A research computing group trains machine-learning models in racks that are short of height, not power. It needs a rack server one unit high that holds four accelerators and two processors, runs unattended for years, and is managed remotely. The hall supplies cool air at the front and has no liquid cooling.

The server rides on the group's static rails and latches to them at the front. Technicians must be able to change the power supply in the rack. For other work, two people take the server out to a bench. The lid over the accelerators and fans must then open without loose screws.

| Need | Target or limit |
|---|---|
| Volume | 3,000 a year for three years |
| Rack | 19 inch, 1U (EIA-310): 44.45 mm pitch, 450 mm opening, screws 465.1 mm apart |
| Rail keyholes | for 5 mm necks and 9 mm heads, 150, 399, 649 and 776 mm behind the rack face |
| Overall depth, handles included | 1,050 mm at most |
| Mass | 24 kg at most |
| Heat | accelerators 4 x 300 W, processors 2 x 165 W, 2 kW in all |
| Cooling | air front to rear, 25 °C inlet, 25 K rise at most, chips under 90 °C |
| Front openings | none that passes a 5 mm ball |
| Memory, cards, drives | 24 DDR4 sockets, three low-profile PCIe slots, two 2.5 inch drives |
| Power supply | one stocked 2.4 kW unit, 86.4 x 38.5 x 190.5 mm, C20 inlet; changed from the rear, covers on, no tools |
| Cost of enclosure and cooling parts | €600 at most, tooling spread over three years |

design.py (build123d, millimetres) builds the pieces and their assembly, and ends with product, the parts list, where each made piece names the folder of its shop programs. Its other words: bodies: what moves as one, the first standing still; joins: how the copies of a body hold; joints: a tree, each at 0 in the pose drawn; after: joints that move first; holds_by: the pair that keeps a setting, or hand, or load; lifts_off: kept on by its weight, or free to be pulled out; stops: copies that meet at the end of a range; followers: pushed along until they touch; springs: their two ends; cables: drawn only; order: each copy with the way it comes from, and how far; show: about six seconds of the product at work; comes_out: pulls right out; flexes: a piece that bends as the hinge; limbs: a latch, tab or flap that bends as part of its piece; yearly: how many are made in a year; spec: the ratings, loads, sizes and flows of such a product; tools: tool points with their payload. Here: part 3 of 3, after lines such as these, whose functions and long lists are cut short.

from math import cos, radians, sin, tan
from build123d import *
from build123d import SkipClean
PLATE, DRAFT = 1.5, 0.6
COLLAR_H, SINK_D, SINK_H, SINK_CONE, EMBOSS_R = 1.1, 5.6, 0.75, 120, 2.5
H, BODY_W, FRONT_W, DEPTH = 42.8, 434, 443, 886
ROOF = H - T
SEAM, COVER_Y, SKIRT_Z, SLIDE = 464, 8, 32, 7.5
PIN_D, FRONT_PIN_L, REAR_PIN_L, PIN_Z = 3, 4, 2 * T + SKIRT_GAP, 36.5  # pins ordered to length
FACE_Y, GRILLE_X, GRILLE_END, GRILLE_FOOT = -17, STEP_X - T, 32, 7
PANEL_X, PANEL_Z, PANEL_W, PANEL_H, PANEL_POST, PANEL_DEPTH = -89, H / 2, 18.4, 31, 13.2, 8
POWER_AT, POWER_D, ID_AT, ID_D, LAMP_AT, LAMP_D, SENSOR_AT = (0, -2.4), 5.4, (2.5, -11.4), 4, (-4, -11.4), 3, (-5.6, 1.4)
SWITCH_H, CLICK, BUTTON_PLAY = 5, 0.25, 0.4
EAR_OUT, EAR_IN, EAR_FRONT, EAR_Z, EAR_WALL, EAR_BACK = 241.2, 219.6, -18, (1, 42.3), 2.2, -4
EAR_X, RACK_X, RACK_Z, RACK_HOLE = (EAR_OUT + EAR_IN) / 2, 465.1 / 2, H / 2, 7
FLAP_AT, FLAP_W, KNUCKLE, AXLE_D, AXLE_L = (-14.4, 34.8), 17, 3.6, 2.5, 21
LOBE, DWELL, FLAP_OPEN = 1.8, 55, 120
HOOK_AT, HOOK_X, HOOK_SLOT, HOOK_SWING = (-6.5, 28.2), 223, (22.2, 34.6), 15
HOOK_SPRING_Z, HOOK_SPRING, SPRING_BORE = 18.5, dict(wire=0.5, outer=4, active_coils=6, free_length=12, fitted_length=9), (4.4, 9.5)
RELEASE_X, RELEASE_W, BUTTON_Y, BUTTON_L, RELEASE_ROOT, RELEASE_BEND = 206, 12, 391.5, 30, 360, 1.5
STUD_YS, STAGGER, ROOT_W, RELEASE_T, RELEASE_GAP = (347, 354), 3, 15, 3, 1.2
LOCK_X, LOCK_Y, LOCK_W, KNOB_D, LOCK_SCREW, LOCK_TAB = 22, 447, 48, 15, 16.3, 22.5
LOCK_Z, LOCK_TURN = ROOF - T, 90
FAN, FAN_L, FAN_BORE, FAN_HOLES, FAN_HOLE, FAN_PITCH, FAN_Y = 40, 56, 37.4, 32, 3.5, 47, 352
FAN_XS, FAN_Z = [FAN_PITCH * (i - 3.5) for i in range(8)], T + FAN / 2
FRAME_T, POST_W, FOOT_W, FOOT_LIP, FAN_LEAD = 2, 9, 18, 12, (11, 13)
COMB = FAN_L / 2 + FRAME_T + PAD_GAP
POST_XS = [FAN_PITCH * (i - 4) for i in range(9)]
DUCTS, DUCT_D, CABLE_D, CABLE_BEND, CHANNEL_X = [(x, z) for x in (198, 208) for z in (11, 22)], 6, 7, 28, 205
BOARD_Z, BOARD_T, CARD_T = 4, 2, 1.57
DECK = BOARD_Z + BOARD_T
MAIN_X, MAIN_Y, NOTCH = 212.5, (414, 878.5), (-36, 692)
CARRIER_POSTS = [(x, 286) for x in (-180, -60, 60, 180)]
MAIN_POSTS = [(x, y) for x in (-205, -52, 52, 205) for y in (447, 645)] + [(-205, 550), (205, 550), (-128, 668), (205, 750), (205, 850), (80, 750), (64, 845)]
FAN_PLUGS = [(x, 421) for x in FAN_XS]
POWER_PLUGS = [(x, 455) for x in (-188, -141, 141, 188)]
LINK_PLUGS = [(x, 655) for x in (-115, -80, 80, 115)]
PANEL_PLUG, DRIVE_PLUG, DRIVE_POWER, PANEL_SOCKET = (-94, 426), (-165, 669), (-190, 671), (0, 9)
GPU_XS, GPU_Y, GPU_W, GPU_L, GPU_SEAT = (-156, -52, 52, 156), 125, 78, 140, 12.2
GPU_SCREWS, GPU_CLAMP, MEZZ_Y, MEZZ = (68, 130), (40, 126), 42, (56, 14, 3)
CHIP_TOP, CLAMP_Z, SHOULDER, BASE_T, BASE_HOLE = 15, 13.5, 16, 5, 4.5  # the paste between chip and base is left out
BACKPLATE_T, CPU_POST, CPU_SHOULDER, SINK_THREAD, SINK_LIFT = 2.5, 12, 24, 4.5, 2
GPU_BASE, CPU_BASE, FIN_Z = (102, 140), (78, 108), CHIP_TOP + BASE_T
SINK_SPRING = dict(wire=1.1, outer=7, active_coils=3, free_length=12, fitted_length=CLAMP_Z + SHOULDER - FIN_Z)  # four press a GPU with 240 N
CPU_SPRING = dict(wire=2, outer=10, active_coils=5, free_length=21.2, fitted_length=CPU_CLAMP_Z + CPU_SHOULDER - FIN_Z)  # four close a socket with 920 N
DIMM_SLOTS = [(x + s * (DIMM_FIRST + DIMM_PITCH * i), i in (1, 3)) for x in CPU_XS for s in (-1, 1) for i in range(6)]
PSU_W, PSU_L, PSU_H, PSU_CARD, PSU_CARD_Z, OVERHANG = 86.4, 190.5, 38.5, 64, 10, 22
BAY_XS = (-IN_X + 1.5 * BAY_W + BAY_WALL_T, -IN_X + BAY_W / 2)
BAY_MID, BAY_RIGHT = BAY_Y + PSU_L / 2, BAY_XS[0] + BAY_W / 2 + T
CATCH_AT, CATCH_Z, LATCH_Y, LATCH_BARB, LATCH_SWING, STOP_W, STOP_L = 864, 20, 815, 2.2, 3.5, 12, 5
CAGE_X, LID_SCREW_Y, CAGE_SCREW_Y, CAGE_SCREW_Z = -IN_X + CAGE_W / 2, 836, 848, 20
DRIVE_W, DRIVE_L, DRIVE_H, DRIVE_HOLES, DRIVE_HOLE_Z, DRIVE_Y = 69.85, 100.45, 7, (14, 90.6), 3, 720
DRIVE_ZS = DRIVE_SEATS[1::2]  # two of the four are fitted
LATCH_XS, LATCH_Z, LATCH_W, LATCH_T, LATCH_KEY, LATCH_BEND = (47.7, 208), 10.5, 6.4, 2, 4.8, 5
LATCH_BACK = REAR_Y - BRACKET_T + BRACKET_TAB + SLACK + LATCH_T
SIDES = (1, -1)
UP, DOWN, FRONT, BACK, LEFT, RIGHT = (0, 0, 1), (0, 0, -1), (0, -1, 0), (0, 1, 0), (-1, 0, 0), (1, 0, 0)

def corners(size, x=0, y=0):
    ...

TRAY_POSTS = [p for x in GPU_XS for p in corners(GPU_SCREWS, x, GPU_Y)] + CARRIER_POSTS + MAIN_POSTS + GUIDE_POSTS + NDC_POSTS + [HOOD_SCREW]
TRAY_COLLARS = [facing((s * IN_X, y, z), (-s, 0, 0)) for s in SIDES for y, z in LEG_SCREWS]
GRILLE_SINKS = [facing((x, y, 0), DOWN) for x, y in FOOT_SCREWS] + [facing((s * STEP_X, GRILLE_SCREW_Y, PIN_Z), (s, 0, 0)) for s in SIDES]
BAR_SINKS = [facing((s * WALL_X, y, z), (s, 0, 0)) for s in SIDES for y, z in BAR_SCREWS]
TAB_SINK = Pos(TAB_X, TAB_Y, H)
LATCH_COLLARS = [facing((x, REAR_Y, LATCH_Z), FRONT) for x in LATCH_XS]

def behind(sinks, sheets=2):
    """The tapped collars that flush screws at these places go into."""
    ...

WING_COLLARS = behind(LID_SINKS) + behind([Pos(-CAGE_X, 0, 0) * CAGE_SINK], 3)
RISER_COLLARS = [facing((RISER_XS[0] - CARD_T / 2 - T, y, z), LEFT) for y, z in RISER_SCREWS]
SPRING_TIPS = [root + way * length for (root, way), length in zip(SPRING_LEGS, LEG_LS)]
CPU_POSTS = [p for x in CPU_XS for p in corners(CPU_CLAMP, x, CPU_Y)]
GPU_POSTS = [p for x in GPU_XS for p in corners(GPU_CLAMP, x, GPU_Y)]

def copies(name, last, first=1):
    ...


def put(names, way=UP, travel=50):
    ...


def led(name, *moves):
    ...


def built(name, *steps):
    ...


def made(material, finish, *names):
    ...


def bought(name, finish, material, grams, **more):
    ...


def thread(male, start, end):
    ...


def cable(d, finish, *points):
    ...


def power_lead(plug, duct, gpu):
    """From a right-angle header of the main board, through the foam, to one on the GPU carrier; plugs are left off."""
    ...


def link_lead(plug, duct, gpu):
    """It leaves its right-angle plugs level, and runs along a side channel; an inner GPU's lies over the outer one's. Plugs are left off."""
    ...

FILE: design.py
def sink(kind, i, n, hardware, *fins):
    """Pipes and fins are soldered to the base in one pass through the oven; then clips make its sprung screws captive."""
    base, pipes = f"{kind} sink base-{i}", copies("Heat pipe", 3 * n, 3 * n - 2)
    steps = put(pipes), put(list(fins)), *[put(copies(f"{hardware} {part}", 4 * i, 4 * i - 3)) for part in ("spring", "screw")], put(copies("Sink clip", 4 * n, 4 * n - 3), LEFT, 8)
    return built(f"{kind} sink {i}", [base], *steps), [[part, base, "solder"] for part in (*pipes, *fins)]


SHEET, RESIN, STIFF_RESIN, BLACK, BLUE, CHARCOAL = "galvanised steel DX51D", "PC-ABS V0", "PBT-GF30 V0", "#1c1d1f plastic", "#6f8fd0 plastic", "#35373a"

TAPPED = {"Tray": TRAY_COLLARS, "Grille": behind(GRILLE_SINKS), "Cross bar": behind(BAR_SINKS), "Rear wall": behind([TAB_SINK]) + LATCH_COLLARS, "Drive cage": WING_COLLARS, "Riser cage": RISER_COLLARS}
FAN_UNIT = "counter-rotating fan 40 x 56 12 V 30 W 33 CFM 1700 Pa"
SUPPLY_UNIT = "hot-plug power supply 2400 W, 200-240 V in, 12 V out, with C20 inlet, fuse, fan, sprung latch and cord strap"
SWITCH_UNIT = "tactile switch 6 x 6 x 5, surface mount, 1.6 N"
HEAT_SINKS = [sink("GPU", i, i, "Sink", f"GPU fins-{i}") for i in range(1, 5)]
HEAT_SINKS += [sink("CPU", i, 4 + i, "CPU", f"CPU fins-{i}", *copies("Side fins", 2 * i, 2 * i - 1)) for i in (1, 2)]
MODULES, BLANKS = copies("DIMM", 8), copies("DIMM blank", 16)
SOCKETS = [f"DIMM socket-{i + 1}" for filled in (True, False) for i, slot in enumerate(DIMM_SLOTS) if slot[1] == filled]
ON_MAIN = ["Mezzanine connector-9", "Chipset-1", *SOCKETS, *copies("Memory regulator", 4), *[f"{name}-{i}" for name in ("Processor socket", "Regulator", "Supply connector", "PCIe slot") for i in (1, 2)]]
EARS = [(1, "right", "Right", RIGHT), (2, "left", "Left", LEFT)]
BUTTONS = [(1, "power", "Power button-1", POWER_AT), (2, "identify", "ID button-1", ID_AT)]
UNLATCHED = {"right release": RELEASE_BEND, "left release": RELEASE_BEND}
PLUG_Z, PLUG_MOUTH, LINK_Z = DECK + 5, 7, DECK + 16
COMBS, SUPPLY = ["Fan wall-1", "Keyed fan wall-1"], ["Supply-1", "Supply inlet-1", "Cord strap-1"]

product = {
    "name": "1U four-GPU rack server",
    "yearly": 3000,
    "pieces": {
        **made(SHEET, "zinc steel", "Tray", "Front cover", "Rear cover", "Cross bar", "Rear wall", "Fan wall", "Keyed fan wall", "Air dam", "Bay wall", "Supply cage",
               "Riser cage", "Slot blank", "Drive cage", "Cage lid"),
        **made("steel DC01", CHARCOAL + " paint", "Grille", "Right bracket", "Left bracket"),
        **made("steel DC01", "zinc steel", "Hook", "Lock cam"),
        **made("mild steel S235", "zinc steel", "Backplate"),
        **made(RESIN, BLACK, "Lock housing", "Fan frame", "Outlet frame", "DIMM blank", "Air shroud", "Chipset hood", "Riser guide"),
        **made(RESIN, "#26272a plastic", "Right ear", "Left ear"),
        **made(RESIN, CHARCOAL + " plastic", "Control panel"),
        **made("zinc", CHARCOAL + " paint", "Flap"),
        **made(STIFF_RESIN, BLUE, "Release"),
        **made(RESIN, BLUE, "Card latch"),
        "Blue guide": {"folder": "riser_guide", "material": RESIN, "finish": BLUE},
        **made("PC", "#8fe040 plastic", "Power button"),
        **made("PC", "#2c4058 plastic", "ID button"),
        **made("zinc", "nickel", "Lock knob"),
        **made("PC V0", BLACK, "Cage film"),
        **made("foam", "dark grey foam", "Foam", "Baffle", "Fan pad"),
        **made("copper", "copper", "GPU sink base", "CPU sink base", "GPU fins", "CPU fins", "Side fins"),
        **made("aluminium 6063-T6", "aluminium", "Chipset sink", "Regulator sink"),
        **made("spring steel", "steel", "Sink spring", "CPU spring", "Hook spring", "Flap spring"),
        **made("FR4", BLACK, "GPU carrier"),
        **made("FR4", "#1f7a4a plastic", "Main board", "Twin riser", "Single riser", "Control board"),
        **{name: {"bought": "ISO7045 M3x" + str(length)} for name, length in {"Ear screw": 4, "Drive screw": 4, "Bracket screw": 5, "Board screw": 5,
                                                                              "Riser screw": 5, "Hood screw": 8, "Guide screw": 10, "GPU screw": 12, "Network screw": 16, "Latch screw": 16}.items()},
        "Cam screw": {"bought": "TAPPING 2.9x6.5"},
        "Standoff": bought("self-clinching standoff M3 x 4, heavy wall, for a 5.4 hole", "zinc steel", "steel", 0.5, threads=[thread(False, (0, 0, BOARD_Z), (0, 0, 0))]),
        "Backplate standoff": {"bought": "STANDOFF M3x12"},
        "Release stud": {"bought": "STUD M3x10"},
        "Release nut": {"bought": "ISO10511 M3"},
        "Panel nut": {"bought": "ISO10511 M3"},
        "Lock insert": {"bought": "INSERT M3x4"},
        "Sink clip": {"bought": "DIN6799 3.2"},
        "Earthing washer": bought("serrated lock washer M3, DIN 6798 A", "zinc steel", "spring steel", 0.05),
        "Cam washer": {"bought": "ISO7089 M3"},
        "Ear pin": bought("grooved pin 2.5 x 21, as ISO 8740", "steel", "steel", 0.8),
        "Wave washer": bought("wave spring washer 10.8 x 6.6 x 0.2, 15 N", "bright steel", "spring steel", 0.09, flexible=True),
        **{name: bought("undercut flat-head screw M3 x 4, 120 degrees", finish, "steel", 0.3, threads=[thread(True, (0, 0, -SINK_H), (0, 0, -4))])
           for name, finish in (("Flush screw", "zinc steel"), ("Lock screw", "blackened steel"))},
        **{name: bought(f"heat sink shoulder screw 4 x {length}, M3, 12.9, grooved for a clip", "steel", "alloy steel 12.9", grams, threads=[thread(True, (0, 0, 0), (0, 0, -SINK_THREAD))])
           for name, length, grams in (("Sink screw", SHOULDER, 2.9), ("CPU screw", CPU_SHOULDER, 5.9))},
        "Captive screw": bought("self-clinching captive panel fastener M5, retracted", "steel", "steel", 5),
        "Panel stud": bought("flanged CD stud M3 x 16, unplated", "steel", "mild steel", 0.9, threads=[thread(True, (0, 0, 1.5), (0, 0, 16))]),
        "Rail stud": bought("self-clinching keyhole stud, neck 5, head 9", "blackened steel", "steel", 1.5),
        "Cover pin": bought("self-clinching flush pin 3 x 4", "zinc steel", "steel", 0.22),
        "Short cover pin": bought("self-clinching flush pin 3 x 2.7", "zinc steel", "steel", 0.14),
        "Cover stud": bought("self-clinching flush keyhole stud, neck 2.5, head 5", "zinc steel", "steel", 0.4),
        "Seam gasket": bought("EMI gasket, conductive fabric over foam, 2 x 1 x 410, conductive adhesive", "grey foam", "foam", 0.4),
        "Bay gasket": bought("EMI gasket, conductive fabric over foam, 2 x 1.5 x 175, conductive adhesive", "grey foam", "foam", 0.2),
        "Lock pin": bought("self-clinching flush pin 6 x 12", "zinc steel", "steel", 2.7),
        "Light pipe": bought("press-fit light pipe 3 x 6", "#a8c4ff plastic", "PC", 0.05),
        "Switch": bought(SWITCH_UNIT, BLACK, "PA6", 0.25),
        "Switch plunger": bought(SWITCH_UNIT, "grey plastic", "acetal", 0.03),
        "Fan": bought(FAN_UNIT, BLACK, "PBT-GF30", 75),
        "Fan rotor": bought(FAN_UNIT, "dark grey plastic", "PBT-GF30", 35),
        "GPU module": bought("mezzanine GPU module 78 x 140, 12 V 300 W", "#303438 paint", "FR4", 300,
                             threads=[thread(False, (x, y, CLAMP_Z - DECK), (x, y, 0.5)) for x, y in corners(GPU_CLAMP)]),
        "Mezzanine connector": bought("mezzanine connector, 400 contacts", BLACK, "LCP", 4),
        "Processor socket": bought("processor socket LGA 3647", BLACK, "LCP", 45),
        "Processor": bought("server processor LGA 3647, 165 W", "nickel", "copper", 110),
        "Chipset": bought("chipset BGA 27 x 27, 10 W", BLACK, "epoxy", 5),
        "Regulator": bought("multiphase regulator module, 12 V to 1.8 V 110 A, loss 9 W", BLACK, "epoxy", 12),
        "Memory regulator": bought("step-down regulator module, 12 V to 1.2 V 40 A, loss 3 W", BLACK, "epoxy", 9),
        "Heat pipe": bought("heat pipe 8 x 100, flattened to 3", "copper", "copper", 14),
        "DIMM socket": bought("DDR4 socket, 288 contacts, with end latches", BLACK, "PA6", 7),
        "DIMM": bought("DDR4 registered DIMM 32 GB, 1.2 V 5 W", "#2f9a66 plastic", "FR4", 20),
        "PCIe slot": bought("PCIe x16 edge connector, 164 contacts", BLACK, "PA6", 8),
        "Boot card": bought("low-profile PCIe boot card with two M.2 drives, 12 V 10 W", "#3d8f4c plastic", "FR4", 95),
        "Adapter card": bought("low-profile PCIe fabric adapter, 12 V 15 W", "#4f9a3c plastic", "FR4", 130),
        "Network card": bought("network daughter card, four RJ45, 12 V 10 W", "#4a494b plastic", "FR4", 110),
        "Supply connector": bought("right-angle card-edge power connector, 64 contacts, 200 A", BLACK, "LCP", 22),
        "Supply": bought(SUPPLY_UNIT, "zinc steel", "steel", 1100),
        "Supply inlet": bought(SUPPLY_UNIT, BLACK, "PA6", 15),
        "Cord strap": bought(SUPPLY_UNIT, BLACK, "PA6", 1),
        "Supply latch": bought(SUPPLY_UNIT, "#e8792c plastic", "stainless spring steel 301", 8, flexible=True),
        "Drive": bought("2.5 inch SATA solid-state drive, 7 mm, 5 V 3 W", "aluminium", "aluminium", 60,
                        threads=[thread(False, (s * DRIVE_W / 2, y, DRIVE_HOLE_Z), (s * (DRIVE_W / 2 - 4), y, DRIVE_HOLE_Z)) for s in SIDES for y in DRIVE_HOLES]),
    },
    "bodies": {
        "frame": ["Tray-1"],
        "front cover": ["Front cover-1", "Lock pin-1", *copies("Cover pin", 6), *copies("Seam gasket", 2), *copies("Release", 2), *copies("Release stud", 4), *copies("Release nut", 4)],
        "lock": ["Lock knob-1", "Lock cam-1", "Cam washer-1", "Cam screw-1"],
        "supply": SUPPLY,
        "supply latch": ["Supply latch-1"],
        **{f"{side} {part.lower()}": [f"{part}-{i}"] for i, side, _, _ in EARS for part in ("Flap", "Hook")},
        **{name: [cap] for _, name, cap, _ in BUTTONS},
        **{f"{name} switch": [f"Switch plunger-{i}"] for i, name, _, _ in BUTTONS},
        **{f"fan {i}": [f"Fan rotor-{i}"] for i in range(1, 9)},
    },
    "joins": [
        *[[wall, "Tray-1", "weld"] for wall in ("Rear wall-1", *COMBS, "Air dam-1", "Supply cage-1")],  # spot welds
        *[["Bay wall-1", sheet, "weld"] for sheet in ("Tray-1", "Supply cage-1")], ["Rear wall-1", "Supply cage-1", "weld"],
        *[[part, "Tray-1", "press"] for part in copies("Standoff", len(TRAY_POSTS)) + copies("Rail stud", 8)],
        *[[part, "Front cover-1", "press"] for part in ("Lock pin-1", *copies("Cover pin", 6), *copies("Release stud", 4))],
        *[[pin, "Rear cover-1", "press"] for pin in copies("Short cover pin", 8) + copies("Cover stud", 2)],
        *[[gasket, "Front cover-1", "glue"] for gasket in copies("Seam gasket", 2)],
        *[[gasket, "Rear cover-1", "glue"] for gasket in (*copies("Seam gasket", 4, 3), "Bay gasket-1")],
        *[[f"Captive screw-{i}", f"{side} bracket-1", "press"] for i, _, side, _ in EARS],
        *[[pin, f"{side} ear-1", "press"] for i, _, side, _ in EARS for pin in copies("Ear pin", 2 * i, 2 * i - 1)],
        *[[post, "Grille-1", "weld"] for post in copies("Panel stud", 2)],  # stud welds
        ["Light pipe-1", "Control panel-1", "press"],  # its crush ribs are drawn as a plain shank
        *[[insert, "Lock housing-1", "press"] for insert in copies("Lock insert", 2)],  # knurled and melted in
        *[[switch, "Control board-1", "solder"] for switch in copies("Switch", 2)],
        *[[f"{frame}-{i}", f"Fan-{i}", "press"] for i in range(1, 9) for frame in ("Fan frame", "Outlet frame")],
        *[[pad, COMBS[i // len(POST_XS)], "glue"] for i, pad in enumerate(copies("Fan pad", 18))],
        *[[foam, "Tray-1", "glue"] for foam in copies("Foam", 2) + copies("Baffle", 2)],
        *[[part, "GPU carrier-1", "solder"] for part in copies("Mezzanine connector", 8)],
        *[[part, "Main board-1", "solder"] for part in ON_MAIN],
        *[[f"Backplate standoff-{i + 1}", f"Backplate-{i // 4 + 1}", "press"] for i in range(8)],
        *[[plate, "Main board-1", "glue"] for plate in copies("Backplate", 2)],  # by an insulating adhesive film that isn't drawn
        *[join for _, joins in HEAT_SINKS for join in joins],
        ["Chipset sink-1", "Chipset-1", "glue"], *[[*pair, "glue"] for pair in zip(copies("Regulator sink", 6), copies("Regulator", 2) + copies("Memory regulator", 4))],
        *[[module, socket, "snap"] for module, socket in zip(MODULES + BLANKS, SOCKETS)],
        ["Air shroud-1", "Main board-1", "rests"],
        ["PCIe slot-3", "Twin riser-1", "solder"], ["PCIe slot-4", "Twin riser-1", "solder"], ["PCIe slot-5", "Single riser-1", "solder"],
        ["Twin riser-1", "PCIe slot-1", "press"], ["Single riser-1", "PCIe slot-2", "press"],
        ["Boot card-1", "PCIe slot-3", "press"], ["Adapter card-1", "PCIe slot-4", "press"],
        ["Cage film-1", "Supply cage-1", "glue"],
    ],
    "joints": [
        {"name": "lock", "type": "hinge", "on": "frame", "moves": "lock", "at": (LOCK_X, LOCK_Y, H), "axis": UP, "range": [-LOCK_TURN, 0], "holds_by": ["Wave washer-1", "Lock cam-1"]},
        # The front cover lifts off at the end of its slide. So does the rear one, backwards, once its screw is out; it has no joint here
        {"name": "front cover", "type": "slide", "on": "frame", "moves": "front cover", "at": (0, SEAM / 2, PIN_Z), "axis": FRONT, "range": [0, SLIDE],
         "after": UNLATCHED, "lifts_off": True, "holds_by": ["Release-1", "Cross bar-1"]},
        {"name": "supply", "type": "slide", "on": "frame", "moves": "supply", "at": (BAY_XS[0], BAY_MID, CATCH_Z), "axis": BACK, "range": [0, PSU_L + 15],
         "after": {"supply latch": LATCH_SWING}, "comes_out": True, "holds_by": ["Supply latch-1", "Supply cage-1"]},
        {"name": "supply latch", "type": "hinge", "on": "supply", "moves": "supply latch", "at": (BAY_XS[0] + PSU_W / 2 - 1.5, LATCH_Y, CATCH_Z), "axis": UP, "range": [0, LATCH_SWING],
         "flexes": "Supply latch-1"},
        *[{"name": f"{side} flap", "type": "hinge", "on": "frame", "moves": f"{side} flap", "at": (way[0] * EAR_X, *FLAP_AT), "axis": LEFT, "range": [0, FLAP_OPEN]}
          for _, side, _, way in EARS],
        *[{"name": f"{side} hook", "type": "hinge", "on": "frame", "moves": f"{side} hook", "at": (way[0] * HOOK_X, *HOOK_AT), "axis": RIGHT, "range": [0, HOOK_SWING]}
          for _, side, _, way in EARS],
        *[{"name": body, "type": "slide", "on": "frame", "moves": body, "at": (PANEL_X + at[0], FACE_Y, PANEL_Z + at[1]), "axis": BACK, "range": [start, CLICK]}
          for _, name, _, at in BUTTONS for body, start in ((name, -BUTTON_PLAY), (f"{name} switch", 0))],
        *[{"name": f"fan {i + 1}", "type": "hinge", "on": "frame", "moves": f"fan {i + 1}", "at": (x, FAN_Y, FAN_Z), "axis": BACK} for i, x in enumerate(FAN_XS)],
    ],

    "limbs": [
        *[{"name": f"{side} release", "of": f"Release-{i}", "box": [[-RELEASE_W, 1, -6], [RELEASE_W, 90, 2]], "at": (way[0] * RELEASE_X, RELEASE_ROOT + 1, ROOF - RELEASE_GAP - RELEASE_T / 2),
           "axis": LEFT, "range": [0, RELEASE_BEND]} for i, side, _, way in EARS],
        *[{"name": f"card latch {i + 1}", "of": f"Card latch-{i + 1}", "box": [[-LATCH_W, 7, -5], [LATCH_W, H, 5]], "at": (x, LATCH_BACK - LATCH_T / 2, LATCH_Z + 7),
           "axis": LEFT, "range": [0, LATCH_BEND]} for i, x in enumerate(LATCH_XS)],
    ],
    "stops": [
        *[{"joint": "lock", "at": at, "between": ["Lock cam-1", "Lock housing-1"]} for at in (-LOCK_TURN, 0)],
        *[{"joint": "front cover", "at": at, "between": ["Cover pin-1", "Tray-1"]} for at in (0, SLIDE)],
        {"joint": "supply", "at": 0, "between": ["Supply-1", "Tray-1"]},
        *[{"joint": f"{side} flap", "at": at, "between": [f"Flap-{i}", f"{name} ear-1"]} for i, side, name, _ in EARS for at in (0, FLAP_OPEN)],
    ],
    "followers": [
        *[{"joint": f"{side} hook", "between": [f"Hook-{i}", f"Flap-{i}"], "toward": -1} for i, side, _, _ in EARS],
        *[{"joint": f"{name} switch", "between": [f"Switch plunger-{i}", cap], "toward": -1} for i, name, cap, _ in BUTTONS],
    ],
    "springs": [
        *[{"copy": f"Hook spring-{i}", "from": ["frame", (way[0] * HOOK_X, -PLATE, HOOK_SPRING_Z)],
           "to": [f"{side} hook", (way[0] * HOOK_X, -PLATE - HOOK_SPRING["fitted_length"], HOOK_SPRING_Z)]} for i, side, _, way in EARS],
        *[{"copy": f"Flap spring-{i}", **{end: [body, tuple(tip + (way[0] * EAR_X, *FLAP_AT))] for end, body, tip in zip(("to", "from"), (f"{side} flap", "frame"), SPRING_TIPS)}}
          for i, side, _, way in EARS],
        *[{"copy": f"{name}-{i + 1}", "from": ["frame", (x, y, FIN_Z)], "to": ["frame", (x, y, FIN_Z + spring["fitted_length"])]}
          for name, spring, posts in (("Sink spring", SINK_SPRING, GPU_POSTS), ("CPU spring", CPU_SPRING, CPU_POSTS)) for i, (x, y) in enumerate(posts)],
    ],
    "cables": [
        *[power_lead(plug, DUCTS[i], x) for plug, i, x in zip(POWER_PLUGS, (0, 1, 1, 0), GPU_XS)],
        *[link_lead(plug, DUCTS[i], x) for plug, i, x in zip(LINK_PLUGS, (2, 3, 3, 2), GPU_XS)],
        *[cable(2.5, "black rubber", ((x + FAN_LEAD[0], FAN_Y + FAN_L / 2, FAN_Z + FAN_LEAD[1]), BACK), ((*plug, DECK + 10), DOWN)) for x, plug in zip(FAN_XS, FAN_PLUGS)],
        cable(3, "black rubber", ((PANEL_X, FACE_Y + PANEL_DEPTH + 6, PANEL_Z + PANEL_SOCKET[1]), BACK), ((-190, 20, 30), LEFT), *[((-216, y, 33), BACK) for y in (48, 290)],
              ((-213, FAN_Y + COMB, 31), BACK), ((-180, 410, 31), RIGHT), ((-125, 410, 31), RIGHT), ((*PANEL_PLUG, DECK + 4), DOWN)),  # through a slit of the foam
        *[cable(4, "red rubber", ((CAGE_X, DRIVE_Y, z + DRIVE_H / 2), FRONT), ((CAGE_X, NOTCH[1], z / 2 + 16), FRONT), ((*DRIVE_PLUG, LINK_Z), FRONT)) for z in DRIVE_ZS],
        *[cable(3, "black rubber", ((CAGE_X + 18, DRIVE_Y, z + DRIVE_H / 2), FRONT), ((CAGE_X - 8, NOTCH[1], z / 2 + 20), FRONT), ((*DRIVE_POWER, DECK + 7), DOWN)) for z in DRIVE_ZS],
    ],
    "order": [
        {"put": ["Tray-1"]},
        put([*COMBS, "Air dam-1", "Bay wall-1"]), put("Supply cage-1"), put("Rear wall-1"),
        put(copies("Standoff", len(TRAY_POSTS)), DOWN, 10),
        put(copies("Fan pad", 9), BACK, 10), put(copies("Fan pad", 18, 10), FRONT, 10), put("Cage film-1"),
        *[put(copies("Rail stud", 4 * i, 4 * i - 3), way, 10) for i, _, _, way in EARS],
        built("panel", ["Control panel-1"], put(["Power button-1", "ID button-1"], BACK, 15), put("Light pipe-1", FRONT, 15)),
        built("control", ["Control board-1"], *[put([f"Switch-{i}", f"Switch plunger-{i}"], FRONT, 15) for i in (1, 2)]),
        built("front", ["Grille-1"], put(copies("Panel stud", 2), BACK, 60), put("@panel", BACK, 60), put("@control", BACK, 60), put(copies("Panel nut", 2), BACK, 60)),
        put("@front", FRONT, 60), put(copies("Flush screw", 4), DOWN, 10), put("Flush screw-5", RIGHT, 10), put("Flush screw-6", LEFT, 10),
        *[step for i, side, name, way in EARS for step in (
            built(f"{side} ear", [f"{name} bracket-1"], put([f"Captive screw-{i}", f"Hook spring-{i}"], FRONT, 20), put(f"{name} ear-1", FRONT, 30),
                  put(copies("Ear screw", 2 * i, 2 * i - 1), FRONT, 30), put(f"Hook-{i}", FRONT, 40), put(f"Flap spring-{i}", FRONT, 20), put(f"Flap-{i}", FRONT, 20),
                  put(f"Ear pin-{2 * i}", way, 25), put(f"Ear pin-{2 * i - 1}", way, 25)),
            put(f"@{side} ear", way, 30), put(copies("Earthing washer", 3 * i, 3 * i - 2), way, 30), put(copies("Bracket screw", 3 * i, 3 * i - 2), way, 30))],
        built("carrier", ["GPU carrier-1"], put(copies("Mezzanine connector", 8))), put("@carrier"),
        built("main", ["Main board-1"], put(ON_MAIN),
              put(["Chipset sink-1", *copies("Regulator sink", 6)]), *[step for i in (1, 2) for step in (
                  built(f"backplate {i}", [f"Backplate-{i}"], put(copies("Backplate standoff", 4 * i, 4 * i - 3), DOWN, 15)), put(f"@backplate {i}", DOWN, 20))]),
        led("@main", (0, -12, 0), (0, 0, 50)),
        put(copies("Board screw", len(CARRIER_POSTS + MAIN_POSTS))),
        put(copies("GPU module", 4) + copies("Processor", 2)), put(copies("GPU screw", 16)),
        *[step for group, _ in HEAT_SINKS for step in (group, put("@" + group["group"]))],
        put(MODULES + BLANKS), put(["Air shroud-1", "Chipset hood-1", "Blue guide-1", *copies("Riser guide", 2)]), put(["Hood screw-1", *copies("Guide screw", 3)]),
        led("Network card-1", (0, -2, 0), (0, 0, 50)), put(copies("Network screw", 2)),
        put("Slot blank-1"),
        built("single riser", ["Single riser-1"], put("PCIe slot-5", RIGHT, 20)), put("@single riser"),
        built("twin riser", ["Twin riser-1"], put("PCIe slot-3", RIGHT, 20), put("PCIe slot-4", LEFT, 20), put("Boot card-1", RIGHT, 20), put("Adapter card-1", LEFT, 20),
              put("Riser cage-1"), put(copies("Riser screw", 2), RIGHT, 20)),
        put("@twin riser"),
        put(copies("Card latch", 2), BACK, 20), put(copies("Latch screw", 2), BACK, 20),
        *[step for i in range(1, 9) for step in (
            built(f"fan {i}", [f"Fan-{i}", f"Fan rotor-{i}"], put(f"Outlet frame-{i}", BACK, 10), put(f"Fan frame-{i}", FRONT, 10)), put(f"@fan {i}"))],
        put(copies("Foam", 2) + copies("Baffle", 2)),
        built("bar", ["Lock housing-1"], put(copies("Lock insert", 2)), put("Cross bar-1"), put(["Lock knob-1", *copies("Lock screw", 2)]),
              *[put(part, DOWN, 15) for part in ("Wave washer-1", "Lock cam-1", "Cam washer-1", "Cam screw-1")]),
        put("@bar"), put(copies("Flush screw", 8, 7), RIGHT, 10), put(copies("Flush screw", 10, 9), LEFT, 10),
        built("cage", ["Drive cage-1"], put(copies("Drive", 2), FRONT, 130), put(copies("Drive screw", 4), RIGHT, 15), put(copies("Drive screw", 8, 5), LEFT, 15),
              put("Cage lid-1"), put("Flush screw-11", RIGHT, 10), put("Flush screw-12", LEFT, 10)),
        put("@cage", BACK, 220), put("Flush screw-13", LEFT, 10),
        built("rear lid", ["Rear cover-1"], put(copies("Short cover pin", 4), RIGHT, 10), put(copies("Short cover pin", 8, 5), LEFT, 10), put(copies("Cover stud", 2)),
              put([*copies("Seam gasket", 4, 3), "Bay gasket-1"], DOWN, 20)),
        led("@rear lid", (0, SLIDE, 0), (0, 0, 30)), put("Flush screw-14"),
        built("front lid", ["Front cover-1"], put(copies("Cover pin", 3), RIGHT, 10), put(copies("Cover pin", 6, 4), LEFT, 10), put(["Lock pin-1", *copies("Release stud", 4)]),
              put(copies("Release", 2) + copies("Seam gasket", 2), DOWN, 20), put(copies("Release nut", 4), DOWN, 20)),
        led("@front lid", (0, -SLIDE, 0), (0, 0, 30)),
        put([*SUPPLY, "Supply latch-1"], BACK, 220),
    ],
    "show": [
        {"move": {"power": CLICK}, "seconds": 0.3},
        {"move": {"power": 0}, "light": True, "seconds": 0.3},
        {"move": {f"fan {i}": 1440 for i in range(1, 9)}, "seconds": 0.8, "steady": True},
        {"move": {"right flap": 90, "left flap": 90}, "seconds": 0.8},
        {"move": {"right flap": 0, "left flap": 0}, "light": False, "seconds": 0.5},
        {"move": {**UNLATCHED, "supply latch": LATCH_SWING}, "seconds": 0.8},
        {"move": {"front cover": SLIDE, "supply": 170}, "seconds": 1.3},
        {"move": {"front cover": 0, "supply": 0}, "seconds": 1.2},
        {"move": {"lock": -LOCK_TURN, "right release": 0, "left release": 0, "supply latch": 0}, "seconds": 0.5},
    ],
    "spec": {
        "size": [2 * EAR_OUT, DEPTH + OVERHANG - EAR_FRONT, H], "grams": 20000, "volts": 230, "watts": 2000,
        "mates": [["Right bracket-1", "rack 19 1U"], ["DIMM-1", "DIMM"], ["Drive-1", "drive 2.5"], ["Fan-1", "fan 40"], ["Supply inlet-1", "C20"], ["Slot blank-1", "PCIe bracket"]],
        "swap": {"pull": BACK, "grip": "Supply-1", "release": "supply latch", "tools": False},
        "air": {"in": FRONT, "watts": 2000, "rise": 25, "inlet": 25},
    },
}
